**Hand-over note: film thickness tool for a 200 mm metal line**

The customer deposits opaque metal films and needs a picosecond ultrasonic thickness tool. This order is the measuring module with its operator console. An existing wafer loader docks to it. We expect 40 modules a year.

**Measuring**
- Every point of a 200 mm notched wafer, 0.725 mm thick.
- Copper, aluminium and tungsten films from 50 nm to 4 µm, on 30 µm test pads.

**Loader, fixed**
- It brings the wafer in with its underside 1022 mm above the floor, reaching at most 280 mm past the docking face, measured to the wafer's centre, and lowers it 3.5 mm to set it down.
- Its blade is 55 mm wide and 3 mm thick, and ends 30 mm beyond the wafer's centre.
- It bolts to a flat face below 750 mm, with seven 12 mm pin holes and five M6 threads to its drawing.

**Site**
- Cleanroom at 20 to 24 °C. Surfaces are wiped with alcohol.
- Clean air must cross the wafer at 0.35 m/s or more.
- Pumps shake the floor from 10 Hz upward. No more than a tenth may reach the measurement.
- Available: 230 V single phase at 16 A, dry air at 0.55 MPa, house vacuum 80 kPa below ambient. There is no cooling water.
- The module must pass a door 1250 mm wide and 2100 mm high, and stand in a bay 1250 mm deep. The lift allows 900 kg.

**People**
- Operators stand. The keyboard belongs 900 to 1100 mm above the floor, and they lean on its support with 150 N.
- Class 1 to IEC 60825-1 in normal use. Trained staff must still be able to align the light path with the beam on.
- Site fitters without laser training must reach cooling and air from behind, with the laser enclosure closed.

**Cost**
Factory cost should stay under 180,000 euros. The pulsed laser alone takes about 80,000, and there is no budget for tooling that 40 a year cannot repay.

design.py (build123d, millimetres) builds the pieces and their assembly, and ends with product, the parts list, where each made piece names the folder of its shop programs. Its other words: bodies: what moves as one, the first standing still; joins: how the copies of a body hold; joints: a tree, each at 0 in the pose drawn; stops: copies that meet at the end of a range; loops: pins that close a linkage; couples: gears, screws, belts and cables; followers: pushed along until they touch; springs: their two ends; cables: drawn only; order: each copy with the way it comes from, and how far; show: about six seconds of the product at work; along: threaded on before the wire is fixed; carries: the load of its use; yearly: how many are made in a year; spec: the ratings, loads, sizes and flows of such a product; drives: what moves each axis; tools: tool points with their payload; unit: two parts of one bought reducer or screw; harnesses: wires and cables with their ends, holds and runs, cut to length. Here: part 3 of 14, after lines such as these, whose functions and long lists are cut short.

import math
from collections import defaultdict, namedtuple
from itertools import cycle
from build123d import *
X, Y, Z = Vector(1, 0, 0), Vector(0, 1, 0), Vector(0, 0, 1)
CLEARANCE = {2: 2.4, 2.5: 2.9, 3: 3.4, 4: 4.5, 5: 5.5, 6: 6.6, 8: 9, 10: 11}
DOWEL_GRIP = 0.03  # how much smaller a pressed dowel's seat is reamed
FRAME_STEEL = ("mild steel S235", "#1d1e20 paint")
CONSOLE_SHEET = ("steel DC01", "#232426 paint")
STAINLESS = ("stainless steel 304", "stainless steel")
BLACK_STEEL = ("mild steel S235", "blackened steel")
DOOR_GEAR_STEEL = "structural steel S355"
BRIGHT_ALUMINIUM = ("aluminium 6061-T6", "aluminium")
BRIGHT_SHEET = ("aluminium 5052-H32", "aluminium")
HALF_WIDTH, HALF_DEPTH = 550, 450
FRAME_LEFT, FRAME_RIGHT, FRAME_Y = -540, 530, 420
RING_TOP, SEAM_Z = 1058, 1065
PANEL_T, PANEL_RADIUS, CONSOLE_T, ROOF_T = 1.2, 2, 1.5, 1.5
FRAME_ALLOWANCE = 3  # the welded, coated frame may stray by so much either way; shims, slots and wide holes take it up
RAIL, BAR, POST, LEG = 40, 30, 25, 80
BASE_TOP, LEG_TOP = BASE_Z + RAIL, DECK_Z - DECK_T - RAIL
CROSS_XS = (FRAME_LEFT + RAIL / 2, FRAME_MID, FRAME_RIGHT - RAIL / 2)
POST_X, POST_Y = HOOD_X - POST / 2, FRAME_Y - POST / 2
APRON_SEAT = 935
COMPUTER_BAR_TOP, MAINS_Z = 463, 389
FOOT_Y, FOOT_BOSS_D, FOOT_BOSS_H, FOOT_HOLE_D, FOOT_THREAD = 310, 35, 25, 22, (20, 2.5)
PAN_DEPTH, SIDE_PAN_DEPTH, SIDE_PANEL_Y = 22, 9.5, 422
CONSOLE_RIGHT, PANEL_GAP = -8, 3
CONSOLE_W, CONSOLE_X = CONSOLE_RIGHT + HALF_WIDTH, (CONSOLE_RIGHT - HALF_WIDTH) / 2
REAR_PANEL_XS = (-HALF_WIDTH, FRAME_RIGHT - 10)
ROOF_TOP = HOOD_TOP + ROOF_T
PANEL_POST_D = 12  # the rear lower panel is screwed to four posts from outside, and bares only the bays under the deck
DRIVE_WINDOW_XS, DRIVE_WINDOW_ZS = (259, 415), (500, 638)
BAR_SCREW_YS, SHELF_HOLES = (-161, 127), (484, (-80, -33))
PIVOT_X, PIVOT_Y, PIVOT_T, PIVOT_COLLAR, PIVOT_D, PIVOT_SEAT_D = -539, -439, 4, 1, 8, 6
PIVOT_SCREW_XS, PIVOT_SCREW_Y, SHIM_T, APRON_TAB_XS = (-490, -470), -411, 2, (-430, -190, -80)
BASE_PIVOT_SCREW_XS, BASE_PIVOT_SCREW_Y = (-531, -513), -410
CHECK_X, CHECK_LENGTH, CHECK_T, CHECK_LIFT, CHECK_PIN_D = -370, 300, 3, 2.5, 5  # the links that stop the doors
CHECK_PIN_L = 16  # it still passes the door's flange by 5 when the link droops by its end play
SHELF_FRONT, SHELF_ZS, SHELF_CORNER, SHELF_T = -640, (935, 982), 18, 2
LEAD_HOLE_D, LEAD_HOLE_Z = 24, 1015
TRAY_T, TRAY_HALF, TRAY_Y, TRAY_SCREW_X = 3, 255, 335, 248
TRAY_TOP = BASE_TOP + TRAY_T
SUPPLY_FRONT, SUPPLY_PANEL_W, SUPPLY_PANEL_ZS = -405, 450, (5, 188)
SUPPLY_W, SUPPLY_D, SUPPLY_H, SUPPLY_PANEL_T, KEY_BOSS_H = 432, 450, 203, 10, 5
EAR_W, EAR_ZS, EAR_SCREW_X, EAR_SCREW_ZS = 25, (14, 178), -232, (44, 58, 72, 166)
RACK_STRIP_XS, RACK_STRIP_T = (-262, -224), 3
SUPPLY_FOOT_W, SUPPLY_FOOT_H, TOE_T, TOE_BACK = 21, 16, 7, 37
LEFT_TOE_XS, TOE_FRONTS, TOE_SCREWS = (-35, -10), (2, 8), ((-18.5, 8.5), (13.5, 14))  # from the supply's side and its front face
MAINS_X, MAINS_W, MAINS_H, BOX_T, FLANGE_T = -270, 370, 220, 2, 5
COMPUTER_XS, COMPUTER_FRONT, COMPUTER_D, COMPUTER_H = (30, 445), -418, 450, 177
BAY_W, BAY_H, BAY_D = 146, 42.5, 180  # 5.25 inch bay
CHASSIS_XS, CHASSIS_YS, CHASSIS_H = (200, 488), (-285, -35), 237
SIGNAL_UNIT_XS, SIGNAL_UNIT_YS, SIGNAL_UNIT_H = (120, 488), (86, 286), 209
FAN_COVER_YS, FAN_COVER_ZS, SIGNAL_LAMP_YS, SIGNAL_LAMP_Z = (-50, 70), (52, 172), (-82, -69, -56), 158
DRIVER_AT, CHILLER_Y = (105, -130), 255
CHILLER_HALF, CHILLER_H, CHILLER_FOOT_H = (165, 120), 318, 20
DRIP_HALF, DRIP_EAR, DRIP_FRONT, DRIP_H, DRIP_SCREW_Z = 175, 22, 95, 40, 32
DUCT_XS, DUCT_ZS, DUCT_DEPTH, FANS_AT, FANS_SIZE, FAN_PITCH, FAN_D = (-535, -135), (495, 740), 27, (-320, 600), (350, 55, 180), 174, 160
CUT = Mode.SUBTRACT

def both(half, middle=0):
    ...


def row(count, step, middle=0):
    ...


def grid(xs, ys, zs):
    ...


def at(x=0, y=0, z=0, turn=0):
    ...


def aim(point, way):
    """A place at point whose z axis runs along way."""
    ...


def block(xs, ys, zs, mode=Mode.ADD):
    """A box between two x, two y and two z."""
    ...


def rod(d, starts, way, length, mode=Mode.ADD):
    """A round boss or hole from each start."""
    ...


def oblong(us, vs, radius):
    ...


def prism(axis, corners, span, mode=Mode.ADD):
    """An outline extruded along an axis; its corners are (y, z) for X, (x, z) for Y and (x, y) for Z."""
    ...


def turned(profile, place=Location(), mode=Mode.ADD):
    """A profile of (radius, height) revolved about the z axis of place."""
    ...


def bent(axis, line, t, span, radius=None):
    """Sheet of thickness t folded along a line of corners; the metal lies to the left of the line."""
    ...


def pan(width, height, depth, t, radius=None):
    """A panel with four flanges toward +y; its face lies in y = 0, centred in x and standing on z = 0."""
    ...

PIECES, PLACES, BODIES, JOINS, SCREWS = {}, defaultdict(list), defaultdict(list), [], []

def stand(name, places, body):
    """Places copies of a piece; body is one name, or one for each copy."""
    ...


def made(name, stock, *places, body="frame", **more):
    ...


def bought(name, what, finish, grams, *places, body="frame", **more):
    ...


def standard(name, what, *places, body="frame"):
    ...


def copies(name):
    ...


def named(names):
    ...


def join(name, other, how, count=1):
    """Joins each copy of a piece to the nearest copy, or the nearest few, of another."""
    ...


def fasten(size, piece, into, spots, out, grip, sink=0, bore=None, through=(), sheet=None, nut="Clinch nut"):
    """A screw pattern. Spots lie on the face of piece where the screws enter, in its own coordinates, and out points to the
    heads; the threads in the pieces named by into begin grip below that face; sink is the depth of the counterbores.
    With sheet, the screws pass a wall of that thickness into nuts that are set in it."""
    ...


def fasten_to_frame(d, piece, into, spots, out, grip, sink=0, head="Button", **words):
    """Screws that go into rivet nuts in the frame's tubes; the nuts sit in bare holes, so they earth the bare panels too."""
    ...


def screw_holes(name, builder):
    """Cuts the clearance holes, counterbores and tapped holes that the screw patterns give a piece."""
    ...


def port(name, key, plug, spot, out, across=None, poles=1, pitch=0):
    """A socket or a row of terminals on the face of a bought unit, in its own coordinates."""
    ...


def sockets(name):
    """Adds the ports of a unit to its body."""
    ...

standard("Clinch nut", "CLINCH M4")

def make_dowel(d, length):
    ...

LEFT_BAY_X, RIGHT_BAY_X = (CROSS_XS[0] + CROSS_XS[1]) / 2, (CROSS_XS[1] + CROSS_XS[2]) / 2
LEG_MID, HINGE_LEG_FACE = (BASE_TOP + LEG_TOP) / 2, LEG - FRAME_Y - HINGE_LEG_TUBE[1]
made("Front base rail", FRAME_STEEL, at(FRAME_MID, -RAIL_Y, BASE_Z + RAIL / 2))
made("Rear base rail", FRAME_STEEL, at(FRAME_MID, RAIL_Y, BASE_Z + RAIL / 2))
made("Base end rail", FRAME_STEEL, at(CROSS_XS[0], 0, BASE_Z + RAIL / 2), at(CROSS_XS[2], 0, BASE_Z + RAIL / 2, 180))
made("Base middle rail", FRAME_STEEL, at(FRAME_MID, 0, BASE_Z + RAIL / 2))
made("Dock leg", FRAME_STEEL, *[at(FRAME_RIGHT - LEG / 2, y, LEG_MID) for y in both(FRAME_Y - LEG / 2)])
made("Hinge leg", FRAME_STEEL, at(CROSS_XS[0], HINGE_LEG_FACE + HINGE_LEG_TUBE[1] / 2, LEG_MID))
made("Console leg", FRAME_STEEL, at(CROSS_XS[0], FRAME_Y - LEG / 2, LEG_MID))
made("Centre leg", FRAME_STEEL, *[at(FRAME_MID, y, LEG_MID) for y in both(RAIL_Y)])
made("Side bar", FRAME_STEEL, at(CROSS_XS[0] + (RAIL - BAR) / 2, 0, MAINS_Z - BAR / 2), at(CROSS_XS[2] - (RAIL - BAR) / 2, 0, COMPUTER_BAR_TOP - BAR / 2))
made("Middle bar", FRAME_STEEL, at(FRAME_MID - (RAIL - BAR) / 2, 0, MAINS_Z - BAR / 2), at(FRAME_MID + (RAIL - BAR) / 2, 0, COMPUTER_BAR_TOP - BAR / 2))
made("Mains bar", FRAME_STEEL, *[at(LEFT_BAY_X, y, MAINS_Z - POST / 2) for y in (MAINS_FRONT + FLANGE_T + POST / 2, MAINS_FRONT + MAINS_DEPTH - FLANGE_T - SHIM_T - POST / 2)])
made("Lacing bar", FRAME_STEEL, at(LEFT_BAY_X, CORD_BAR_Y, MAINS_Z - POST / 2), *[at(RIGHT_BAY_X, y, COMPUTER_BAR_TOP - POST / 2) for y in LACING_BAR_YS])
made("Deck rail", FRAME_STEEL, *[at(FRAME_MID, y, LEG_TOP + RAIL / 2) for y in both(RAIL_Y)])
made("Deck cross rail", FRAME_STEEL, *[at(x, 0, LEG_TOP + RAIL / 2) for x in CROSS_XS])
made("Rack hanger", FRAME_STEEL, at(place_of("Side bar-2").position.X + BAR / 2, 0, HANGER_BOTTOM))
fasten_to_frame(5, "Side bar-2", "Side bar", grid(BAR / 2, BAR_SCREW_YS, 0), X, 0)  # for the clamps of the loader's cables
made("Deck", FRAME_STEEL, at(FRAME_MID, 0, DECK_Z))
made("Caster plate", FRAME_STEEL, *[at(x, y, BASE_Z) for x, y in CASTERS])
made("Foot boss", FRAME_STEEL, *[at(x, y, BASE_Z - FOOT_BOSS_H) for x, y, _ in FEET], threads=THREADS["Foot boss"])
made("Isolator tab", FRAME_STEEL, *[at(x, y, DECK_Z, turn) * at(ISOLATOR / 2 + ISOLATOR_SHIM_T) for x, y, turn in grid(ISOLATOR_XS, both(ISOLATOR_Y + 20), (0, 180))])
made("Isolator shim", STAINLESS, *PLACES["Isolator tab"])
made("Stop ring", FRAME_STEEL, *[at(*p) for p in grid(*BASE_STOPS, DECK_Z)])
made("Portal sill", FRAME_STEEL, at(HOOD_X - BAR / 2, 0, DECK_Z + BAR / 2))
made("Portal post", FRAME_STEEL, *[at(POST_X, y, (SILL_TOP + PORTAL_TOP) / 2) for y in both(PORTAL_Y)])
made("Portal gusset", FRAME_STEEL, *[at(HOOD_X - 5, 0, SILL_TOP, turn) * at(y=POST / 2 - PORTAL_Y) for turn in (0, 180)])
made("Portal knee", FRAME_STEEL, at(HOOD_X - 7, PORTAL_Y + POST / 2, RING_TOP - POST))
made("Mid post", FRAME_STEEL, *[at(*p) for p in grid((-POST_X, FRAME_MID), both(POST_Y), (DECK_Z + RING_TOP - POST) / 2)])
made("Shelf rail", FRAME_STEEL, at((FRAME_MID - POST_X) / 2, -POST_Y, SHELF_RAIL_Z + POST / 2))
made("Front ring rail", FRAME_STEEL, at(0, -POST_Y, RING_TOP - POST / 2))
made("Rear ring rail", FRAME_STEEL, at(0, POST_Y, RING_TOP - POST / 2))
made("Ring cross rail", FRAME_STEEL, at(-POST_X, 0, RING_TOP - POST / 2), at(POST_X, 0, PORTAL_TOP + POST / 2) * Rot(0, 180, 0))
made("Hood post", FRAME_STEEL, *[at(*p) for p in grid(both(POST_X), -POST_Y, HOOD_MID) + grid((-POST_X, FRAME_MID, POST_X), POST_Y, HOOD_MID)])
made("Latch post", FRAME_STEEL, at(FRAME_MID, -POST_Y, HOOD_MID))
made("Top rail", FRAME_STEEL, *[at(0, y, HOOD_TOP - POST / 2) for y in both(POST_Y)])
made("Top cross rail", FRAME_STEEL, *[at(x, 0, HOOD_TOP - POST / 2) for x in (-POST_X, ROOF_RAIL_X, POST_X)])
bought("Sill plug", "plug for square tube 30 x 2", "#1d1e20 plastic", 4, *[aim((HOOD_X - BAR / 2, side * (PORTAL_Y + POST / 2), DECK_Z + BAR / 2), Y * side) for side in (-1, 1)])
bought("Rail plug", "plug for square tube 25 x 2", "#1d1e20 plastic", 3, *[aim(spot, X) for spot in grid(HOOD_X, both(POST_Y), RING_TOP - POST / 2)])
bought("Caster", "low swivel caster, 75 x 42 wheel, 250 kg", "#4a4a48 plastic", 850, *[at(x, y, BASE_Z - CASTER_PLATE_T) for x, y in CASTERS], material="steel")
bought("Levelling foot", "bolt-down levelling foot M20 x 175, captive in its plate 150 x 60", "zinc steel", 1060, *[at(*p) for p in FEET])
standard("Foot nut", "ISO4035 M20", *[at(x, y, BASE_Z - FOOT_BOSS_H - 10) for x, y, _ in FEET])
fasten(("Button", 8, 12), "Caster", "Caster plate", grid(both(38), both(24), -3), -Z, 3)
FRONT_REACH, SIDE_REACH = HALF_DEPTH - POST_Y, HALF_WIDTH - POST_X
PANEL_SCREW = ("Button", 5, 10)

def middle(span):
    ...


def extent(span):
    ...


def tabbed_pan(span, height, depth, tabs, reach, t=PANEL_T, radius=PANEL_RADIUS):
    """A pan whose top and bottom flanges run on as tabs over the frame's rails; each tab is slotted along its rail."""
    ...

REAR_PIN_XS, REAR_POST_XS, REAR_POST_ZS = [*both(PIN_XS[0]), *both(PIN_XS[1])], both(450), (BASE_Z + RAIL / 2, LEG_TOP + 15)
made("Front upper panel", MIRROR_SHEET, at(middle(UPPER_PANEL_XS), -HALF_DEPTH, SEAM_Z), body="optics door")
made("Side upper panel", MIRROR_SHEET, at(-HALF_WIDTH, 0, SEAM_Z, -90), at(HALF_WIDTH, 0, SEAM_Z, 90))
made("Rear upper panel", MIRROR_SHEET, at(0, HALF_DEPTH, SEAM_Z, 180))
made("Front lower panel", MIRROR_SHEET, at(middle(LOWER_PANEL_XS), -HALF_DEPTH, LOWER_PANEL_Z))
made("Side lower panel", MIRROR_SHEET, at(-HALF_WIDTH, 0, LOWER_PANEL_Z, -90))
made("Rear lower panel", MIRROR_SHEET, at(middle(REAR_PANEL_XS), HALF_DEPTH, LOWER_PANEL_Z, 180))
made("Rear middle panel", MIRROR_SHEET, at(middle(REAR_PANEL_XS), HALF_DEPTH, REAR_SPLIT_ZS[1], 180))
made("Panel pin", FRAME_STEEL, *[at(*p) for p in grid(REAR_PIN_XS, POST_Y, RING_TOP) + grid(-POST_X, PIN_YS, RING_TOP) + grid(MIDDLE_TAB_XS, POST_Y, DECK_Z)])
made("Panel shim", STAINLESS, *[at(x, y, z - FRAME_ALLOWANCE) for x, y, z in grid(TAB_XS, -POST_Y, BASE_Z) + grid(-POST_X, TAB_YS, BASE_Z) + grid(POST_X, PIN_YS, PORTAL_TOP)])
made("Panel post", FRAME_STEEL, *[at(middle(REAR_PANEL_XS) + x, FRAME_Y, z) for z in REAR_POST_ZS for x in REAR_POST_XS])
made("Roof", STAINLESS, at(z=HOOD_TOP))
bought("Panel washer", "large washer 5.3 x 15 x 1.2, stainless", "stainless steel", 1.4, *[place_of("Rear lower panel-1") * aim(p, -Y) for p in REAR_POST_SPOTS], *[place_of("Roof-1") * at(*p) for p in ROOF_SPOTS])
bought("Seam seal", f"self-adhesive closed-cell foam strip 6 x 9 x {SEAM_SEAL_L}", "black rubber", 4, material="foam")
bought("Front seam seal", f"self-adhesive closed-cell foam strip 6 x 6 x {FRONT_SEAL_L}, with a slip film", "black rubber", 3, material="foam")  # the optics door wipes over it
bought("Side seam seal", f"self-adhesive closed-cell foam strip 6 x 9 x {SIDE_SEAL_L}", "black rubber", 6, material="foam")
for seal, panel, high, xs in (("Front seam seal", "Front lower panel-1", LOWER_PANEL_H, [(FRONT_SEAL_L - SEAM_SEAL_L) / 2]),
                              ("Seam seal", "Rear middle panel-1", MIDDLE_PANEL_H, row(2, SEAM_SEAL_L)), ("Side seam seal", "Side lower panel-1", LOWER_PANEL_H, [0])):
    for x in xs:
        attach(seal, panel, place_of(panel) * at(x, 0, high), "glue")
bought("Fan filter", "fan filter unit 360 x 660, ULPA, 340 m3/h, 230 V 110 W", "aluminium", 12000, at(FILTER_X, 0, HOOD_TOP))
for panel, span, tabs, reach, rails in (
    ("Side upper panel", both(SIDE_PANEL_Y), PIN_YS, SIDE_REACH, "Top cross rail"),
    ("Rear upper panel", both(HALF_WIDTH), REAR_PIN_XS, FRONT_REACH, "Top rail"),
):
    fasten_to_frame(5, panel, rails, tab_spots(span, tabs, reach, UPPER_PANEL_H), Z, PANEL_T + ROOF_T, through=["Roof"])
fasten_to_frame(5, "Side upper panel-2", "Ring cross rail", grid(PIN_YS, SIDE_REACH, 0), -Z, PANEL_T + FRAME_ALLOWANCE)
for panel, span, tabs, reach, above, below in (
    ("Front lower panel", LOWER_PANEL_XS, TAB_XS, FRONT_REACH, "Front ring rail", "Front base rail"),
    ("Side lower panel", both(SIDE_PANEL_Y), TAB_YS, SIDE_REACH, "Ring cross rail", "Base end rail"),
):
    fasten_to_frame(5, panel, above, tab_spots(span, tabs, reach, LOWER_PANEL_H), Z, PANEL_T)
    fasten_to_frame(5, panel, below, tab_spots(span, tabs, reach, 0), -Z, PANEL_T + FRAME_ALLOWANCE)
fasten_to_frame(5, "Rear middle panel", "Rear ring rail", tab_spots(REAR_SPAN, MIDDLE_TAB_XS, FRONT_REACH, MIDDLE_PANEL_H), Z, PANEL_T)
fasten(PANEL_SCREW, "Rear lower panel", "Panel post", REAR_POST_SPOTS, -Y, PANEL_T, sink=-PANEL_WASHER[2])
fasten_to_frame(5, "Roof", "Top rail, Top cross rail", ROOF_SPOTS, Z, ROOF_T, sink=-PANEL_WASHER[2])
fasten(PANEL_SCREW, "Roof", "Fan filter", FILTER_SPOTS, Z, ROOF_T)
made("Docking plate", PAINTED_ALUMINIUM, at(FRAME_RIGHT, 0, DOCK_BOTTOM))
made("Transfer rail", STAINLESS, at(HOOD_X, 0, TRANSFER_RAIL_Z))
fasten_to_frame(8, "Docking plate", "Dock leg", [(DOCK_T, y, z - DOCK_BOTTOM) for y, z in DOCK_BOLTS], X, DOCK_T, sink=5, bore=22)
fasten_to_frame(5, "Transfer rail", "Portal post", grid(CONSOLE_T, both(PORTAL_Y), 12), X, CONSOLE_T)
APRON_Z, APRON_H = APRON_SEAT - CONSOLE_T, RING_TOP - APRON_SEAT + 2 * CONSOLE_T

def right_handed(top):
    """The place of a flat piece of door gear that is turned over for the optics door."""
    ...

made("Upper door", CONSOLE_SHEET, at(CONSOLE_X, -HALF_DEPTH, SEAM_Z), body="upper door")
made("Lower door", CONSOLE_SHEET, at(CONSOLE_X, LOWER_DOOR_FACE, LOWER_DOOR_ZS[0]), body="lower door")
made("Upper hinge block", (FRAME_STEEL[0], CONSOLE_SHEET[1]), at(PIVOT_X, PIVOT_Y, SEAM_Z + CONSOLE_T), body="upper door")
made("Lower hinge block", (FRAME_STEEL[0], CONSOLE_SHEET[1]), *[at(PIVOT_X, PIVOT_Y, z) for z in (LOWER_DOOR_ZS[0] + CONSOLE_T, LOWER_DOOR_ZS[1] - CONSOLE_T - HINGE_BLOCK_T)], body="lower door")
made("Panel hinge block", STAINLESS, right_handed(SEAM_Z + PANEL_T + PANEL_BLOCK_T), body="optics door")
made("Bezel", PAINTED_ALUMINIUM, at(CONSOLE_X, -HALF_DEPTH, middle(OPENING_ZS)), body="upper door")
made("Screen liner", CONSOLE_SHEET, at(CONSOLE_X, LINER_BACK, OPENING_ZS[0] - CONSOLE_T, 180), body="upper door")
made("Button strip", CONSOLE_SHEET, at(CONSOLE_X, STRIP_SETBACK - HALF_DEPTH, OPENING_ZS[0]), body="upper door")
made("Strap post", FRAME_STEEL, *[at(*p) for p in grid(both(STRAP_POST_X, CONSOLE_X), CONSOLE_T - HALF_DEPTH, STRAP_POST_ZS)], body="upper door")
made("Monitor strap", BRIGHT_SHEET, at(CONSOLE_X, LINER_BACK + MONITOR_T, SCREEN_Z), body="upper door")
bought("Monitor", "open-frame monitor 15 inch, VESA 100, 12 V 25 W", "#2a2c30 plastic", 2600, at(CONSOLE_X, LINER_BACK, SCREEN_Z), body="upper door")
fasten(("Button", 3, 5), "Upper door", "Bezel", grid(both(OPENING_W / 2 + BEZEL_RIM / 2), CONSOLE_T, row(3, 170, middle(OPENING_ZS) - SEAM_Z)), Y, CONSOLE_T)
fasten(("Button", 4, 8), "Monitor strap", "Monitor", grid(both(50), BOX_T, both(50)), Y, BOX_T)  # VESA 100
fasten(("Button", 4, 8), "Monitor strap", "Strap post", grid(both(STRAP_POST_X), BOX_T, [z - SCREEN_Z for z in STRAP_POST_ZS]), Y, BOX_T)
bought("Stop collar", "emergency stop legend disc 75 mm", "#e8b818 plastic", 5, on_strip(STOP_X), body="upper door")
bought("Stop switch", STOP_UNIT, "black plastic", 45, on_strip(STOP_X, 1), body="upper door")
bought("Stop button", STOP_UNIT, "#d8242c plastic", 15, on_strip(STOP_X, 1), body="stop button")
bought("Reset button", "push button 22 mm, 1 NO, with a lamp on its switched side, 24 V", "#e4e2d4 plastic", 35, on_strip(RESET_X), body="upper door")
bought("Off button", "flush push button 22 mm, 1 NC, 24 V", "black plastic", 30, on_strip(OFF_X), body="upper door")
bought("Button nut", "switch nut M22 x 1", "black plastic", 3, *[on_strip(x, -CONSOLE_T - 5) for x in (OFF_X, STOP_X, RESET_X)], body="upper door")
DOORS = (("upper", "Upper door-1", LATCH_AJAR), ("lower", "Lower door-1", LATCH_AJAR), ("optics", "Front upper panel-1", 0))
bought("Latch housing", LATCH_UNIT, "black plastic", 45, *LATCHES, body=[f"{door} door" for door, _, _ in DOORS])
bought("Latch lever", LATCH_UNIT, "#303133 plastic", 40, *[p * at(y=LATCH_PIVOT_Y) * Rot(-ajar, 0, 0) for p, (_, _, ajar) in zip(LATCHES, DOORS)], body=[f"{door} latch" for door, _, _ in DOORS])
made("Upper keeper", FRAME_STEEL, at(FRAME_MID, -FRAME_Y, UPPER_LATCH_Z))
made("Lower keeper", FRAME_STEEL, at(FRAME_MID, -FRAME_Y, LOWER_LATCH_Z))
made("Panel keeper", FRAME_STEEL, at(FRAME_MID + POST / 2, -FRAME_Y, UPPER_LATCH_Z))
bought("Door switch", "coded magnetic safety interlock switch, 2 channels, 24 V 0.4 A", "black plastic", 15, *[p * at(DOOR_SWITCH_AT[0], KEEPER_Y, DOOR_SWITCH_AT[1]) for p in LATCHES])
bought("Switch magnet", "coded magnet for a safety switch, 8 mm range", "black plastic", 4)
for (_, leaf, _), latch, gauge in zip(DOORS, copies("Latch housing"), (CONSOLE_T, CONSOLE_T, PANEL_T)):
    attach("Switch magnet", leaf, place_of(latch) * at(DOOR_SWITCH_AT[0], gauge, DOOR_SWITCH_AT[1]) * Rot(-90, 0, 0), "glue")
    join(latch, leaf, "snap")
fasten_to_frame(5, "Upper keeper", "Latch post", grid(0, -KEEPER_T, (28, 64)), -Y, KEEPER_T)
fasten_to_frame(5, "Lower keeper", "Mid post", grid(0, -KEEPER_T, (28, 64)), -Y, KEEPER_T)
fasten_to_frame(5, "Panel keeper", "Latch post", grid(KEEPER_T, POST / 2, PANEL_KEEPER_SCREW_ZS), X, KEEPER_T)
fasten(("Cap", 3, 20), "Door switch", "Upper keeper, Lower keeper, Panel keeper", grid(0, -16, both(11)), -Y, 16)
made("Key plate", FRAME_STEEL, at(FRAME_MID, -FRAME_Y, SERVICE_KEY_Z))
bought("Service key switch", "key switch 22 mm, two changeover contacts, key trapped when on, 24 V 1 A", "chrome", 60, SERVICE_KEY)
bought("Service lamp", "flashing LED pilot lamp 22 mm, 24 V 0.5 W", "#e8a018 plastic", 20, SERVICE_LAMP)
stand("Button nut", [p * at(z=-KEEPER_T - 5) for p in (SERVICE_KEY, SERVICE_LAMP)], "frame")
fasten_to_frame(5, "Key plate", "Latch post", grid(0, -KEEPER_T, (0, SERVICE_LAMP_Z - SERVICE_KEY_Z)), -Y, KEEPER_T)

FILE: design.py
def make_pivot_shim():
    """Lifts a pivot plate clear of the apron, and is packed or thinned to set the door's end play; the origin lies on the door's axis."""
    first, last = (x - PIVOT_X for x in PIVOT_SCREW_XS)
    with BuildPart() as shim:
        prism("Z", oblong((first - 8, last + 8), both(8, PIVOT_SCREW_Y - PIVOT_Y), 2), (0, SHIM_T))
        screw_holes("Pivot shim", shim)
    return shim.part


def make_pivot_pin():
    shank, journal = PIVOT_SEAT_D + 0.04, PIVOT_D - 0.2
    with BuildPart() as pin:
        turned([(0, -PIVOT_T), (shank / 2 - 0.3, -PIVOT_T), (shank / 2, 0.6 - PIVOT_T), (shank / 2, 0), (6, 0), (6, PIVOT_COLLAR), (journal / 2, PIVOT_COLLAR), (journal / 2, 6.5), (journal / 2 - 1, 8), (0, 8)])
    return pin.part


PIVOT_ZS = (BASE_TOP, APRON_SEAT - SHIM_T - PIVOT_T, RING_TOP + SHIM_T, ROOF_TOP)
made("Base pivot plate", (DOOR_GEAR_STEEL, FRAME_STEEL[1]), at(PIVOT_X, PIVOT_Y, PIVOT_ZS[0]))
made("Pivot plate", (DOOR_GEAR_STEEL, FRAME_STEEL[1]), *[at(PIVOT_X, PIVOT_Y, z) for z in PIVOT_ZS[1:]], *[right_handed(z + PIVOT_T) for z in PIVOT_ZS[2:]])
made("Pivot shim", STAINLESS, *[at(PIVOT_X, PIVOT_Y, z) for z in (APRON_SEAT - SHIM_T, RING_TOP)], right_handed(RING_TOP + SHIM_T))
stand("Panel shim", [at(*p) for p in grid(PIVOT_SCREW_XS, PIVOT_SCREW_Y, APRON_SEAT) + grid((CHECK_X, *APRON_TAB_XS), -POST_Y, APRON_SEAT)], "frame")  # all that hangs under the shelf rail
made("Pivot pin", ("brass C360", "brass"),
     *[aim((x, PIVOT_Y, z + PIVOT_T * (way == 1)), Z * way) for x, zs in ((PIVOT_X, PIVOT_ZS), (-PIVOT_X, PIVOT_ZS[2:])) for z, way in zip(zs, cycle((1, -1)))])
PIVOT_PLATES = named("Base pivot plate, Pivot plate")
for pin, seat in zip(copies("Pivot pin"), PIVOT_PLATES):
    join(pin, seat, "press")
PIVOT_SPOTS = [grid([x - PIVOT_X for x in PIVOT_SCREW_XS], PIVOT_SCREW_Y - PIVOT_Y, z) for z in (0, PIVOT_T)]
fasten_to_frame(5, "Base pivot plate", "Front base rail", grid([x - PIVOT_X for x in BASE_PIVOT_SCREW_XS], BASE_PIVOT_SCREW_Y - PIVOT_Y, PIVOT_T), Z, PIVOT_T)
fasten_to_frame(5, "Pivot plate-1", "Shelf rail", PIVOT_SPOTS[0], -Z, PIVOT_T + SHIM_T + FRAME_ALLOWANCE, through=["Pivot shim"])
fasten_to_frame(5, "Pivot plate-2", "Front ring rail", PIVOT_SPOTS[1], Z, PIVOT_T + SHIM_T, through=["Pivot shim"])
fasten_to_frame(5, "Pivot plate-3", "Top rail", PIVOT_SPOTS[1], Z, PIVOT_T + ROOF_T, through=["Roof"])
fasten_to_frame(5, "Pivot plate-4", "Front ring rail", PIVOT_SPOTS[0], -Z, PIVOT_T + SHIM_T, through=["Pivot shim"])
fasten_to_frame(5, "Pivot plate-5", "Top rail", PIVOT_SPOTS[0], -Z, PIVOT_T + ROOF_T, through=["Roof"])


def make_check_link():
    with BuildPart() as link:
        with BuildSketch():
            SlotCenterPoint((CHECK_LENGTH / 2, 0), (0, 0), 16)
        extrude(amount=CHECK_T / 2, both=True)
        rod(8, (0, 0, -CHECK_T / 2), Z, CHECK_T, CUT)
        rod(CHECK_PIN_D - DOWEL_GRIP, (CHECK_LENGTH, 0, -CHECK_T / 2), Z, CHECK_T, CUT)
    return link.part


def make_check_pin():
    return make_dowel(CHECK_PIN_D, CHECK_PIN_L)


def make_check_bush():
    bore = CLEARANCE[5] / 2
    with BuildPart() as bush:
        turned([(bore, 0), (7, 0), (7, CHECK_LIFT), (3.9, CHECK_LIFT), (3.9, CHECK_BUSH_H), (bore, CHECK_BUSH_H)])
    return bush.part


CHECK_BUSH_H, CHECK_ANGLE = CHECK_LIFT + CHECK_T + 0.2, math.degrees(math.asin((PIVOT_Y + POST_Y) / CHECK_LENGTH))
CHECKS = [at(CHECK_X, -POST_Y, z, CHECK_ANGLE) * Rot(flip, 0, 0) for z, flip in ((RING_TOP, 0), (APRON_SEAT, 180))]
CHECKS.append(at(-CHECK_X, -POST_Y, ROOF_TOP, 180 - CHECK_ANGLE))  # the optics door's link lies on the roof, and its pin hangs down
CHECK_BODIES, CHECK_PIN_ZS = [f"{door} check" for door, _, _ in DOORS], (CHECK_LIFT, CHECK_LIFT, CHECK_LIFT + CHECK_T - CHECK_PIN_L)
made("Check bush", ("brass C360", "brass"), *CHECKS)
made("Check link", (DOOR_GEAR_STEEL, BLACK_STEEL[1]), *[p * at(z=CHECK_LIFT + CHECK_T / 2) for p in CHECKS], body=CHECK_BODIES)
standard("Check pin", f"ISO2338 {CHECK_PIN_D}x{CHECK_PIN_L}", *[p * at(CHECK_LENGTH, 0, z) for p, z in zip(CHECKS, CHECK_PIN_ZS)], body=CHECK_BODIES)
join("Check pin", "Check link", "press")
fasten_to_frame(5, "Check bush-1", "Front ring rail", [(0, 0, CHECK_BUSH_H)], Z, CHECK_BUSH_H)
fasten_to_frame(5, "Check bush-2", "Shelf rail", [(0, 0, CHECK_BUSH_H)], Z, CHECK_BUSH_H + FRAME_ALLOWANCE)
fasten_to_frame(5, "Check bush-3", "Top rail", [(0, 0, CHECK_BUSH_H)], Z, CHECK_BUSH_H + ROOF_T, through=["Roof"])


def make_apron():
    with BuildPart() as apron:
        tabbed_pan((-HALF_WIDTH, CONSOLE_RIGHT), APRON_H, PAN_DEPTH, APRON_TAB_XS, FRONT_REACH, CONSOLE_T, CONSOLE_T)
        rod(LEAD_HOLE_D, (0, 0, LEAD_HOLE_Z - APRON_Z), Y, CONSOLE_T, CUT)  # keyboard and mouse leads
        screw_holes("Apron", apron)
    return apron.part


def make_lead_bush():
    seat = LEAD_HOLE_D / 2
    with BuildPart() as bush:
        turned([(seat - 2, -1.5, 0.7), (seat + 2, -1.5), (seat + 2, 0), (seat - 0.1, 0), (seat - 0.1, CONSOLE_T), (seat + 0.4, CONSOLE_T), (seat - 1, 7), (seat - 2, 7)])
    return bush.part


def make_shelf_plate():
    half, depth = CONSOLE_W / 2, SHELF_FRONT + HALF_DEPTH
    with BuildPart() as plate:
        prism("Z", [(-half, 0), (-half, depth, SHELF_CORNER), (half, depth, SHELF_CORNER), (half, 0)], (0, SHELF_T))
    return plate.part


def make_shelf_skirt():
    half, depth = CONSOLE_W / 2, SHELF_FRONT + HALF_DEPTH
    with BuildPart() as skirt:
        bent("Z", [(-half, 0), (-half, depth), (half, depth), (half, 0)], SHELF_T, (0, extent(SHELF_ZS) - 2 * SHELF_T), SHELF_CORNER - SHELF_T)
    return skirt.part


def make_keyboard():
    width, depth, slope, key_pitch = 282, 132, 4, 18
    with BuildPart() as keyboard:
        prism("Z", oblong(both(width / 2), both(depth / 2), 6), (0, 30))
        key_bed = Plane.XY.offset(17).rotated((slope, 0, 0))
        split(bisect_by=key_bed, keep=Keep.BOTTOM)
        with BuildSketch(key_bed):
            with Locations((0, key_pitch / 2)):
                with GridLocations(key_pitch, key_pitch, 15, 5):
                    Rectangle(key_pitch - 3, key_pitch - 3)
            with Locations(*[(side * k * key_pitch, -2.5 * key_pitch) for side in (1, -1) for k in range(3, 8)]):
                Rectangle(key_pitch - 3, key_pitch - 3)
            with Locations((0, -2.5 * key_pitch)):
                Rectangle(5 * key_pitch - 3, key_pitch - 3)
        extrude(amount=3, taper=20)
        sockets("Keyboard")
    return keyboard.part


def make_mouse():
    sections = ((0, 30, 58, 0), (10, 31, 59, 0), (22, 27, 50, -3), (31, 18, 32, -7), (35, 6, 11, -9))  # height, half width, half length, shift
    with BuildPart() as mouse:
        for z, half_width, half_length, shift in sections:
            with BuildSketch(Plane.XY.offset(z)):
                with Locations((0, shift)):
                    Ellipse(half_width, half_length)
        loft()
        block(both(0.5), (18, 60), (14, 36), CUT)
        sockets("Mouse")
    return mouse.part


def make_mouse_pad():
    with BuildPart() as pad:
        prism("Z", oblong(both(85), both(78), 12), (0, 2))
    return pad.part


made("Apron", CONSOLE_SHEET, at(CONSOLE_X, -HALF_DEPTH, APRON_Z))
made("Shelf plate", CONSOLE_SHEET, *[at(CONSOLE_X, -HALF_DEPTH, z) for z in (SHELF_ZS[0], SHELF_ZS[1] - SHELF_T)])
made("Shelf skirt", CONSOLE_SHEET, at(CONSOLE_X, -HALF_DEPTH, SHELF_ZS[0] + SHELF_T))
bought("Keyboard", "compact keyboard 282 x 132, USB, 5 V", "#e3e0d0 plastic", 400, at(-355, -522, SHELF_ZS[1]))
bought("Mouse pad", "mouse pad 170 x 156", "#46484e plastic", 40, at(-108, -552, SHELF_ZS[1]))
bought("Mouse", "two-button mouse, USB, 5 V", "#e8e8e6 plastic", 90, at(-115, -572, SHELF_ZS[1] + 2))
bought("Lead bush", "nylon snap bush for a 24 mm hole", "black plastic", 1, at(CONSOLE_X, -HALF_DEPTH, LEAD_HOLE_Z) * Rot(-90, 0, 0))
port("Keyboard", "lead", "lead", (-30, 61, 20.5), Z)
port("Mouse", "lead", "lead", (0, 58, 6), Y)
join("Lead bush", "Apron", "snap")
join("Shelf plate", "Apron", "weld")  # TIG, ground flush
join("Shelf plate", "Shelf skirt", "weld")
join("Keyboard", "Shelf plate-2", "rests")
join("Mouse pad", "Shelf plate-2", "rests")
join("Mouse", "Mouse pad", "rests")
fasten_to_frame(5, "Apron", "Front ring rail", grid([x - CONSOLE_X for x in APRON_TAB_XS], FRONT_REACH, APRON_H), Z, CONSOLE_T)
fasten_to_frame(5, "Apron", "Shelf rail", grid([x - CONSOLE_X for x in APRON_TAB_XS], FRONT_REACH, 0), -Z, CONSOLE_T + FRAME_ALLOWANCE)


# ======================================================================== Lower bays: laser supply, chiller, computer, drives


def make_floor_tray(name):
    with BuildPart() as sheet:
        block(both(TRAY_HALF), both(FOOT_Y - 20), (-TRAY_T, 0))
        prism("Z", oblong(both(TRAY_HALF - 20), both(TRAY_Y), 5), (-TRAY_T, 0))
        screw_holes(name, sheet)
    return sheet.part


def make_left_tray():
    return make_floor_tray("Left tray")


def make_right_tray():
    return make_floor_tray("Right tray")


DISPLAY, MENU_KEYS, KEY_SWITCH = (both(67.5), (92, 129)), grid(-34, 0, (48, 68)), (-154, 0, 64)
SUPPLY_KEYS, SUPPLY_LAMPS, SUPPLY_SCREWS = grid((-1, 31, 78, 126, 157), 0, 60), [(-154, 0, 109), (-93, 0, 64)], grid(row(4, 144), 0, (15, 178))

def make_laser_supply():
    """The origin is the middle of the front face, level with the underside."""
    plain_key = make_supply_menu_key()
    with BuildPart() as supply:
        prism("Y", oblong(both(SUPPLY_PANEL_W / 2), SUPPLY_PANEL_ZS, 6), (0, SUPPLY_PANEL_T))
        block(both(SUPPLY_W / 2), (SUPPLY_PANEL_T, SUPPLY_D), (0, SUPPLY_H))
        block(both(SUPPLY_W / 2 - 2), (SUPPLY_PANEL_T, 60), (SUPPLY_PANEL_ZS[1] - 10, SUPPLY_H - 2), CUT)
        block(DISPLAY[0], (0, 3), DISPLAY[1], CUT)
        block((-10, 205), (0, 0.5), (163, 169), CUT)
        turned([(0, 0), (18, 0), (13.5, KEY_BOSS_H), (0, KEY_BOSS_H)], aim(KEY_SWITCH, -Y))
        rod(4, (101, 0, 110), Y, 4, CUT)
        rod(5.5, SUPPLY_SCREWS, Y, 2, CUT)
        turned([(0, 0), (22, 0), (21, 18, 2), (0, 18)], aim((146, 0, 108), -Y))  # power knob
        with Locations(*SUPPLY_KEYS[:2]):
            add(plain_key)
        sockets("Laser supply")
        screw_holes("Laser supply", supply)
    return supply.part


def make_supply_display():
    with BuildPart() as display:
        block(DISPLAY[0], (1, 3), DISPLAY[1])
    return display.part


def make_supply_menu_key():
    with BuildPart() as key:
        prism("X", [(0, -7.5), (0, 7.5), (-3, 7.5), (-3, 3), (-5, 2), (-4, -7.5)], both(6.5))
    return key.part


def make_supply_key():
    with BuildPart() as key:
        add(make_supply_menu_key())
        rod(3, (0, -3, 5.2), -Y, 0.6)
    return key.part


def make_supply_lamp():
    with BuildPart() as lamp:
        turned([(0, 0), (3, 0), (3, 3, 2), (0, 3)])
    return lamp.part


def make_supply_panel_screw():
    with BuildPart() as head:  # its shank lies inside the unit
        rod(5.5, (0, 0, 0), -Z, 2)
        with BuildSketch():
            RegularPolygon(1, 6, major_radius=False)
        extrude(amount=-1.3, mode=CUT)
    return head.part


def make_supply_ear():
    with BuildPart() as ear:
        block((-SUPPLY_W / 2 - EAR_W, -SUPPLY_W / 2), (SUPPLY_PANEL_T, SUPPLY_PANEL_T + BOX_T), EAR_ZS)
        screw_holes("Supply ear", ear)
    return ear.part


def make_rack_strip():
    """Welded to the hinge leg's face, behind the laser supply's ear."""
    with BuildPart() as strip:
        block(RACK_STRIP_XS, (0, RACK_STRIP_T), (EAR_SCREW_ZS[0] - 8, EAR_ZS[1]))
        screw_holes("Rack strip", strip)
    return strip.part


def make_supply_key_switch():
    with BuildPart() as switch:
        turned([(0, 0), (12, 0), (11, 3), (7, 3), (7, 4), (0, 4)])
        block(both(1), both(4), (1, 4), CUT)
    return switch.part


def supply_foot(xs, front):
    """A bar that lies on the tray beside the laser supply and steps down with its toe onto the base rail; the origin is the supply's lower front corner."""
    top, heel = TOE_T - TRAY_T, -TRAY_Y - SUPPLY_FRONT - 10
    prism("X", [(front, -TRAY_T), (heel, -TRAY_T), (heel, 0), (SUPPLY_D - 15, 0), (SUPPLY_D - 15, SUPPLY_FOOT_H), (TOE_BACK, SUPPLY_FOOT_H), (TOE_BACK, top), (front, top)], xs)


def make_left_supply_foot():
    """Its toe reaches round the hinge leg."""
    leg, zs = HINGE_LEG_FACE - SUPPLY_FRONT - 0.5, (-TRAY_T, TOE_T - TRAY_T)
    (left, right), front = LEFT_TOE_XS, TOE_FRONTS[0]
    with BuildPart() as foot:
        supply_foot((-SUPPLY_FOOT_W, 0), leg + 10)
        prism("Z", [(left, front, 1), (right, front, 1), (right, leg, 5.5), (0, leg), (0, leg + 10), (-SUPPLY_FOOT_W, leg + 10), (-SUPPLY_FOOT_W, leg, 6.5), (left, leg, 1)], zs)
        screw_holes("Left supply foot", foot)
    return foot.part


def make_right_supply_foot():
    with BuildPart() as foot:
        supply_foot((0, SUPPLY_FOOT_W), TOE_FRONTS[1])
        screw_holes("Right supply foot", foot)
    return foot.part


def make_chiller():
    with BuildPart() as chiller:
        prism("Z", oblong(*map(both, CHILLER_HALF), 8), (CHILLER_FOOT_H, CHILLER_H))
        rod(30, grid(both(130), both(65), 0), Z, CHILLER_FOOT_H)
        for z in row(10, 18, 120):
            block(both(120), (117, 120), both(4, z), CUT)
        block(both(40), (118, 120), (260, 290), CUT)
        rod(40, (110, 60, CHILLER_H), Z, 15)
        sockets("Chiller")
        screw_holes("Chiller", chiller)
    return chiller.part


DRIP_YS = (DRIP_FRONT, CHILLER_Y + CHILLER_HALF[1] + BOX_T)


def make_drip_tray():
    """A channel with two ends welded in. Round the chiller it holds 2 litres under its lowest hole; the loop holds one."""
    front, back = DRIP_YS
    with BuildPart() as sheet:
        bent("X", [(front, DRIP_H), (front, 0), (back, 0), (back, DRIP_H)], BOX_T, both(DRIP_HALF + DRIP_EAR))
        screw_holes("Drip tray", sheet)
    return sheet.part


def make_drip_tray_end():
    inside = extent(DRIP_YS) / 2 - BOX_T
    with BuildPart() as wall:
        prism("X", [(-inside, DRIP_H), (-inside, BOX_T, BOX_T), (inside, BOX_T, BOX_T), (inside, DRIP_H)], (0, BOX_T))
    return wall.part


def make_leak_switch():
    """The origin lies on the tray's front wall, level with the tray's underside."""
    with BuildPart() as switch:
        block(both(16), (0, 26), (DRIP_SCREW_Z - 6, DRIP_H))
        turned([(0, 3), (10, 3), (10, 14), (3, 14), (3, DRIP_SCREW_Z), (0, DRIP_SCREW_Z)], at(y=15))
        sockets("Leak switch")
        screw_holes("Leak switch", switch)
    return switch.part


FANS_IN_DUCT = (FANS_AT[0] - middle(DUCT_XS), FANS_AT[1] - DUCT_ZS[0])


def make_exhaust_duct():
    """Carries the fans, and leads their air to the slots of the rear panel: 600 m3/h take the bay's 2.2 kW away at 11 K."""
    with BuildPart() as duct:
        pan(extent(DUCT_XS), extent(DUCT_ZS), DUCT_DEPTH, BOX_T)
        rod(FAN_D, grid(both(FAN_PITCH / 2, FANS_IN_DUCT[0]), 0, FANS_IN_DUCT[1]), Y, BOX_T, CUT)
        rod(PANEL_POST_D + 8, (middle(REAR_PANEL_XS) + REAR_POST_XS[0] - middle(DUCT_XS), 0, REAR_POST_ZS[1] - DUCT_ZS[0]), Y, BOX_T, CUT)  # a panel post passes through
        screw_holes("Exhaust duct", duct)
    return duct.part


def make_exhaust_fans():
    width, depth, height = FANS_SIZE
    with BuildPart() as fans:
        prism("Y", oblong(both(width / 2), both(height / 2), 4), (-depth, 0))
        with BuildSketch(Plane.XZ) as guards:
            with Locations(*grid(both(FAN_PITCH / 2), 0, 0)):
                for radius in range(FAN_D // 2, 30, -10):
                    Circle(radius)
                    Circle(radius - 8, mode=CUT)
                Rectangle(FAN_D, 4, mode=CUT)
                Rectangle(4, FAN_D, mode=CUT)
        extrude(guards.sketch, depth, dir=-Y, mode=CUT)
        sockets("Exhaust fans")
        screw_holes("Exhaust fans", fans)
    return fans.part


SUPPLY_UNIT = "diode supply and controller of the laser, 230 V 1100 W"
SUPPLY = at(LEFT_BAY_X, SUPPLY_FRONT, TRAY_TOP)
made("Left tray", FRAME_STEEL, at(LEFT_BAY_X, 0, TRAY_TOP))
made("Right tray", FRAME_STEEL, at(RIGHT_BAY_X, 0, TRAY_TOP))
bought("Laser supply", SUPPLY_UNIT, "#55565e paint", 31000, SUPPLY)
bought("Supply display", SUPPLY_UNIT, "#5868b0 plastic", 20, SUPPLY)
bought("Supply menu key", SUPPLY_UNIT, "#f05a1e plastic", 1, *[SUPPLY * at(*p) for p in MENU_KEYS])
bought("Supply key switch", SUPPLY_UNIT, "chrome", 9, SUPPLY * at(*KEY_SWITCH) * Rot(90, 0, 0) * at(z=KEY_BOSS_H))
bought("Supply key", SUPPLY_UNIT, "#303136 plastic", 1, *[SUPPLY * at(*p) for p in SUPPLY_KEYS[2:]])
bought("Supply lamp", SUPPLY_UNIT, "#b8a820 plastic", 0.2, *[SUPPLY * aim(p, -Y) for p in SUPPLY_LAMPS])
bought("Supply panel screw", SUPPLY_UNIT, "stainless steel", 0.4, *[SUPPLY * aim(p, -Y) for p in SUPPLY_SCREWS])
bought("Supply ear", SUPPLY_UNIT, "aluminium", 18, SUPPLY)
made("Rack strip", FRAME_STEEL, SUPPLY * at(y=SUPPLY_PANEL_T + BOX_T))
made("Left supply foot", BRIGHT_ALUMINIUM, SUPPLY * at(-SUPPLY_W / 2))
made("Right supply foot", BRIGHT_ALUMINIUM, SUPPLY * at(SUPPLY_W / 2))
made("Drip tray", BRIGHT_SHEET, at(LEFT_BAY_X, 0, TRAY_TOP))
made("Drip tray end", BRIGHT_SHEET, *[at(LEFT_BAY_X, middle(DRIP_YS), TRAY_TOP, turn) * at(DRIP_HALF) for turn in (180, 0)])
bought("Leak switch", "float switch, 1 NC, opens at 6 mm of water, 24 V 0.5 A", "white plastic", 20, at(LEFT_BAY_X, DRIP_FRONT + BOX_T, TRAY_TOP))
bought("Chiller", "thermoelectric water chiller, 230 V 350 W, 2 l/min, with a contact for flow, level and temperature", "#d8d8d2 paint", 13000, at(LEFT_BAY_X, CHILLER_Y, TRAY_TOP + BOX_T))
made("Exhaust duct", BRIGHT_SHEET, at(middle(DUCT_XS), FRAME_Y, DUCT_ZS[0]))
bought("Exhaust fans", "fan tray with two guarded fans 172, 230 V 60 W, 600 m3/h at 50 Pa", "black paint", 2400, at(FANS_AT[0], FRAME_Y, FANS_AT[1]))
port("Exhaust fans", "mains", "C13", (0, -FANS_SIZE[1], -72), -Y, X)
port("Leak switch", "contacts", "lead", (0, 15, DRIP_H), Z)
port("Chiller", "alarm", "M8 4", (110, -CHILLER_HALF[1], 130), -Y)
port("Laser supply", "interlock", "M8 4", (80, SUPPLY_D, 80), Y)
port("Laser supply", "mains", "C13", (-157.5, SUPPLY_D, 80), Y, X)
port("Laser supply", "umbilical", "M23 6", (195, SUPPLY_D, 160), Y)
port("Chiller", "mains", "C13", (-120, -CHILLER_HALF[1], 279), -Y, X)
port("Chiller", "flow", "fitting", (20, -70, CHILLER_H), Z)
port("Chiller", "return", "fitting", (50, -70, CHILLER_H), Z)
for floor_tray in ("Left tray", "Right tray"):
    fasten_to_frame(5, floor_tray, "Base end rail, Base middle rail", grid(both(TRAY_SCREW_X), both(250), 0), Z, TRAY_T)
join("Rack strip", "Hinge leg", "weld")
fasten(("Button", 4, 8), "Supply ear", "Rack strip", grid(EAR_SCREW_X, SUPPLY_PANEL_T, EAR_SCREW_ZS), -Y, BOX_T)
for foot, side, toe_screw in zip(("Left supply foot", "Right supply foot"), (-1, 1), TOE_SCREWS):
    fasten_to_frame(5, foot, "Front base rail", [(*toe_screw, TOE_T - TRAY_T)], Z, TOE_T, sink=1, head="Cap")
    fasten(("Cap", 4, 20), foot, "Left tray", [(side * SUPPLY_FOOT_W / 2, 345, SUPPLY_FOOT_H)], Z, SUPPLY_FOOT_H, sink=4.5, sheet=TRAY_T)
    fasten(("Cap", 4, 35), foot, "Laser supply", grid(side * SUPPLY_FOOT_W, (190, 400), SUPPLY_FOOT_H / 2), X * side, SUPPLY_FOOT_W)
join("Drip tray end", "Drip tray", "weld")  # TIG, watertight
fasten(PANEL_SCREW, "Drip tray", "Chiller", grid(row(3, 130), DRIP_YS[1], DRIP_SCREW_Z), Y, BOX_T)
fasten(("Button", 3, 10), "Drip tray", "Leak switch", grid(both(10), DRIP_FRONT, DRIP_SCREW_Z), -Y, BOX_T)
fasten(("Button", 4, 8), "Drip tray", "Left tray", grid(both(DRIP_HALF + 13), (130, 310), BOX_T), Z, BOX_T, sheet=TRAY_T)
fasten(("Button", 4, 8), "Exhaust duct", "Exhaust fans", grid(both(165, FANS_IN_DUCT[0]), BOX_T, both(80, FANS_IN_DUCT[1])), Y, BOX_T)
fasten_to_frame(5, "Exhaust duct", "Console leg", grid(CROSS_XS[0] - middle(DUCT_XS), BOX_T, (25, 165)), Y, BOX_T)
fasten_to_frame(5, "Exhaust duct", "Deck rail", grid((0, 170), BOX_T, LEG_TOP + RAIL / 2 - DUCT_ZS[0]), Y, BOX_T)


def make_computer_shelf():
    with BuildPart() as shelf:
        block(both(TRAY_HALF + 5), both(190), (-BOX_T, 0))
        bent("X", [(200, -25), (200, 0), (-200, 0), (-200, -25)], BOX_T, both(TRAY_HALF - 25))
        rod(5, [(x - RIGHT_BAY_X, y - COMPUTER_SHELF_Y, 0) for x, y, _ in grid(*SHELF_HOLES, 0)], -Z, BOX_T, CUT)
        screw_holes("Computer shelf", shelf)
    return shelf.part


CARD_XS = row(10, 20.32, -60)
BAY_X, BAY_Z = middle(DRIVE_WINDOW_XS) - middle(COMPUTER_XS), middle(DRIVE_WINDOW_ZS) - COMPUTER_BAR_TOP - BOX_T


def make_computer():
    with BuildPart() as computer:
        block(both(extent(COMPUTER_XS) / 2), (0, COMPUTER_D), (0, COMPUTER_H))
        for x in CARD_XS:  # the cards' brackets
            block(both(9, x), (COMPUTER_D, COMPUTER_D + 1), (40, 140))
        rod(80, (140, COMPUTER_D, 100), -Y, 2, CUT)
        block(both(BAY_W / 2 + 0.5, BAY_X), (0, BAY_D + 1), both(1.5 * BAY_H, BAY_Z), CUT)
        sockets("Computer")
        screw_holes("Computer", computer)
    return computer.part


def make_disk_drives():
    """A cage for three bays: two optical drives and a diskette drive."""
    proud = HALF_DEPTH + COMPUTER_FRONT - 2
    with BuildPart() as drives:
        block(both(extent(DRIVE_WINDOW_XS) / 2 + 2), (-proud, 0), both(extent(DRIVE_WINDOW_ZS) / 2 + 2))
        block(both(BAY_W / 2), (0, BAY_D), both(1.5 * BAY_H))
        for z in row(4, BAY_H):
            block(both(BAY_W / 2), (-proud, 2 - proud), both(0.6, z), CUT)
        block(both(64), (-proud, 1 - proud), both(8, BAY_H + 4), CUT)
        block(both(64), (-proud, 1 - proud), both(6, 10), CUT)
        block(both(45), (-proud, 8 - proud), both(2, 4 - BAY_H), CUT)
        for x, z in ((55, BAY_H - 13), (55, -8), (35, -8 - BAY_H)):
            block(both(7, x), (-proud - 0.7, -proud), both(2.5, z))
        screw_holes("Disk drives", drives)
    return drives.part


def make_signal_unit():
    """The case, and the fan's guard that stands through its end panel."""
    half_x, half_y = extent(SIGNAL_UNIT_XS) / 2, extent(SIGNAL_UNIT_YS) / 2
    fan = aim((half_x + 5, middle(FAN_COVER_YS), middle(FAN_COVER_ZS)), -X)
    with BuildPart() as unit:
        prism("X", [(-half_y, 0), (half_y, 0), (half_y, SIGNAL_UNIT_H, 4), (-half_y, SIGNAL_UNIT_H, 4)], (-half_x, half_x - 3))
        block((half_x - 30, half_x), both(half_y - 4), (SIGNAL_UNIT_H - 2, SIGNAL_UNIT_H), CUT)
        prism("X", oblong(FAN_COVER_YS, FAN_COVER_ZS, 8), (half_x - 3, half_x + 5))
        for radius in (20, 32, 44):
            turned(oblong((radius, radius + 8), (-2, 4), 1), fan, CUT)
        rod(7, [(fan * at(*p)).position for p in grid(both(52.5), both(52.5), 0)], -X, 3, CUT)
        sockets("Signal unit")
        screw_holes("Signal unit", unit)
    return unit.part


def make_signal_unit_panel():
    """The bright end of the case; its top flange carries two capped test sockets."""
    half_x, half_y = extent(SIGNAL_UNIT_XS) / 2, extent(SIGNAL_UNIT_YS) / 2
    with BuildPart() as panel:
        prism("X", [(-half_y, 0), (half_y, 0), (half_y, SIGNAL_UNIT_H, 4), (-half_y, SIGNAL_UNIT_H, 4)], (half_x - 3, half_x))
        block((half_x - 30, half_x), both(half_y - 4), (SIGNAL_UNIT_H - 2, SIGNAL_UNIT_H))
        prism("X", oblong(FAN_COVER_YS, FAN_COVER_ZS, 8), (half_x - 3, half_x), CUT)
        rod(7, grid(half_x, SIGNAL_LAMP_YS[::2], SIGNAL_LAMP_Z), -X, 3, CUT)
        rod(6, (half_x, SIGNAL_LAMP_YS[1], SIGNAL_LAMP_Z), X, 3)
        rod(14, grid(half_x - 12, (-14, 42), SIGNAL_UNIT_H), Z, 14)
        sockets("Signal unit panel")
    return panel.part


def make_modulator_driver():
    with BuildPart() as driver:
        block(both(75), both(150), (0, 140))
        for x in row(9, 15):
            block(both(4, x), both(150), (120, 140), CUT)
        sockets("Modulator driver")
        screw_holes("Modulator driver", driver)
    return driver.part


COMPUTER_UNIT, SIGNAL_UNIT = "industrial computer 4U with motion and frame grabber cards, 230 V 220 W", "lock-in amplifier 5 MHz, 230 V 60 W"
COMPUTER_SHELF_Y = -135
made("Computer shelf", ("galvanised steel DX51D", "zinc steel"), at(RIGHT_BAY_X, COMPUTER_SHELF_Y, COMPUTER_BAR_TOP + BOX_T))
bought("Computer", COMPUTER_UNIT, "zinc steel", 13000, at(middle(COMPUTER_XS), COMPUTER_FRONT, COMPUTER_BAR_TOP + BOX_T))
bought("Disk drives", COMPUTER_UNIT, "black paint", 1800, at(middle(DRIVE_WINDOW_XS), COMPUTER_FRONT, middle(DRIVE_WINDOW_ZS)))
bought("Signal unit", SIGNAL_UNIT, "#18191b paint", 7000, at(middle(SIGNAL_UNIT_XS), middle(SIGNAL_UNIT_YS), TRAY_TOP))

bought("Signal unit panel", SIGNAL_UNIT, "aluminium", 140, *PLACES["Signal unit"])
bought("Modulator driver", "modulator driver 5 MHz, 230 V 120 W", "#18191b paint", 5000, at(*DRIVER_AT, TRAY_TOP))
for key, plug, slot in (("video", "D-sub 9", 0), ("serial", "D-sub 9", 2), ("aligner", "D-sub 9", 5), ("lines", "D-sub 15", 7), ("bus", "RJ45", 9)):
    port("Computer", key, plug, (CARD_XS[slot], COMPUTER_D + 1, 90), Y, Z)
for key, plug, x, z in (("mains", "C13", -180, 30), ("monitor", "barrel", -190, 145), ("keyboard", "USB-A", -185, 115), ("mouse", "USB-A", -185, 95),
                        ("camera", "D-sub 9", -90, 18), ("loader", "IDC 26", 170, 20)):
    port("Computer", key, plug, (x, COMPUTER_D, z), Y, X)
for key, plug, y, z in (("mains", "C13", -55, 60), ("serial", "D-sub 9", -30, 165), ("detector", "BNC", 25, 165), ("sensors", "D-sub 9", 70, 165)):
    port("Signal unit", key, plug, (-extent(SIGNAL_UNIT_XS) / 2, y, z), -X, Z)
port("Signal unit panel", "reference", "SMA", (extent(SIGNAL_UNIT_XS) / 2, -30, SIGNAL_UNIT_H - 8), X, Y)
port("Modulator driver", "mains", "C13", (-15, 150, 80), Y, X)
port("Modulator driver", "output", "BNC", (-45, 150, 20), Y)
port("Modulator driver", "reference", "BNC", (40, -150, 20), -Y)
fasten(("Button", 3, 16), "Computer", "Disk drives", grid(both(50, BAY_X), 60, COMPUTER_H), Z, COMPUTER_H - BAY_Z - 1.5 * BAY_H)
fasten_to_frame(5, "Computer shelf", "Side bar, Middle bar", grid(both(TRAY_HALF - 2.5), both(160), 0), Z, BOX_T)
fasten(PANEL_SCREW, "Computer shelf", "Computer", grid(both(170, middle(COMPUTER_XS) - RIGHT_BAY_X), both(140), -BOX_T), -Z, BOX_T)
fasten(PANEL_SCREW, "Right tray", "Signal unit", grid(both(140, middle(SIGNAL_UNIT_XS) - RIGHT_BAY_X), both(70, middle(SIGNAL_UNIT_YS)), -TRAY_T), -Z, TRAY_T)
fasten(PANEL_SCREW, "Signal unit", "Signal unit", [(145, -extent(SIGNAL_UNIT_YS) / 2, 180)], -Y, 0)  # holds its cover
fasten(PANEL_SCREW, "Right tray", "Modulator driver", grid(both(55, DRIVER_AT[0] - RIGHT_BAY_X), both(120, DRIVER_AT[1]), -TRAY_T), -Z, TRAY_T)

CHASSIS_HALF = extent(CHASSIS_XS) / 2
SERVO_YS, SERVO_Z, MOTOR_SUPPLY_Z = row(3, 70), 130, 70
SERVO_SCREWS, CHASSIS_BOND_AT = ((-7, 3), (7, 3), (0, -50)), (117, 151)
STEPPER_DRIVE_AT, INTERLOCK_BOARD_AT, INTERLOCK_HOLES = (-70, 185), (44, 186), (row(3, 75), both(40))
INTERLOCK_SIZE = (160, 90)
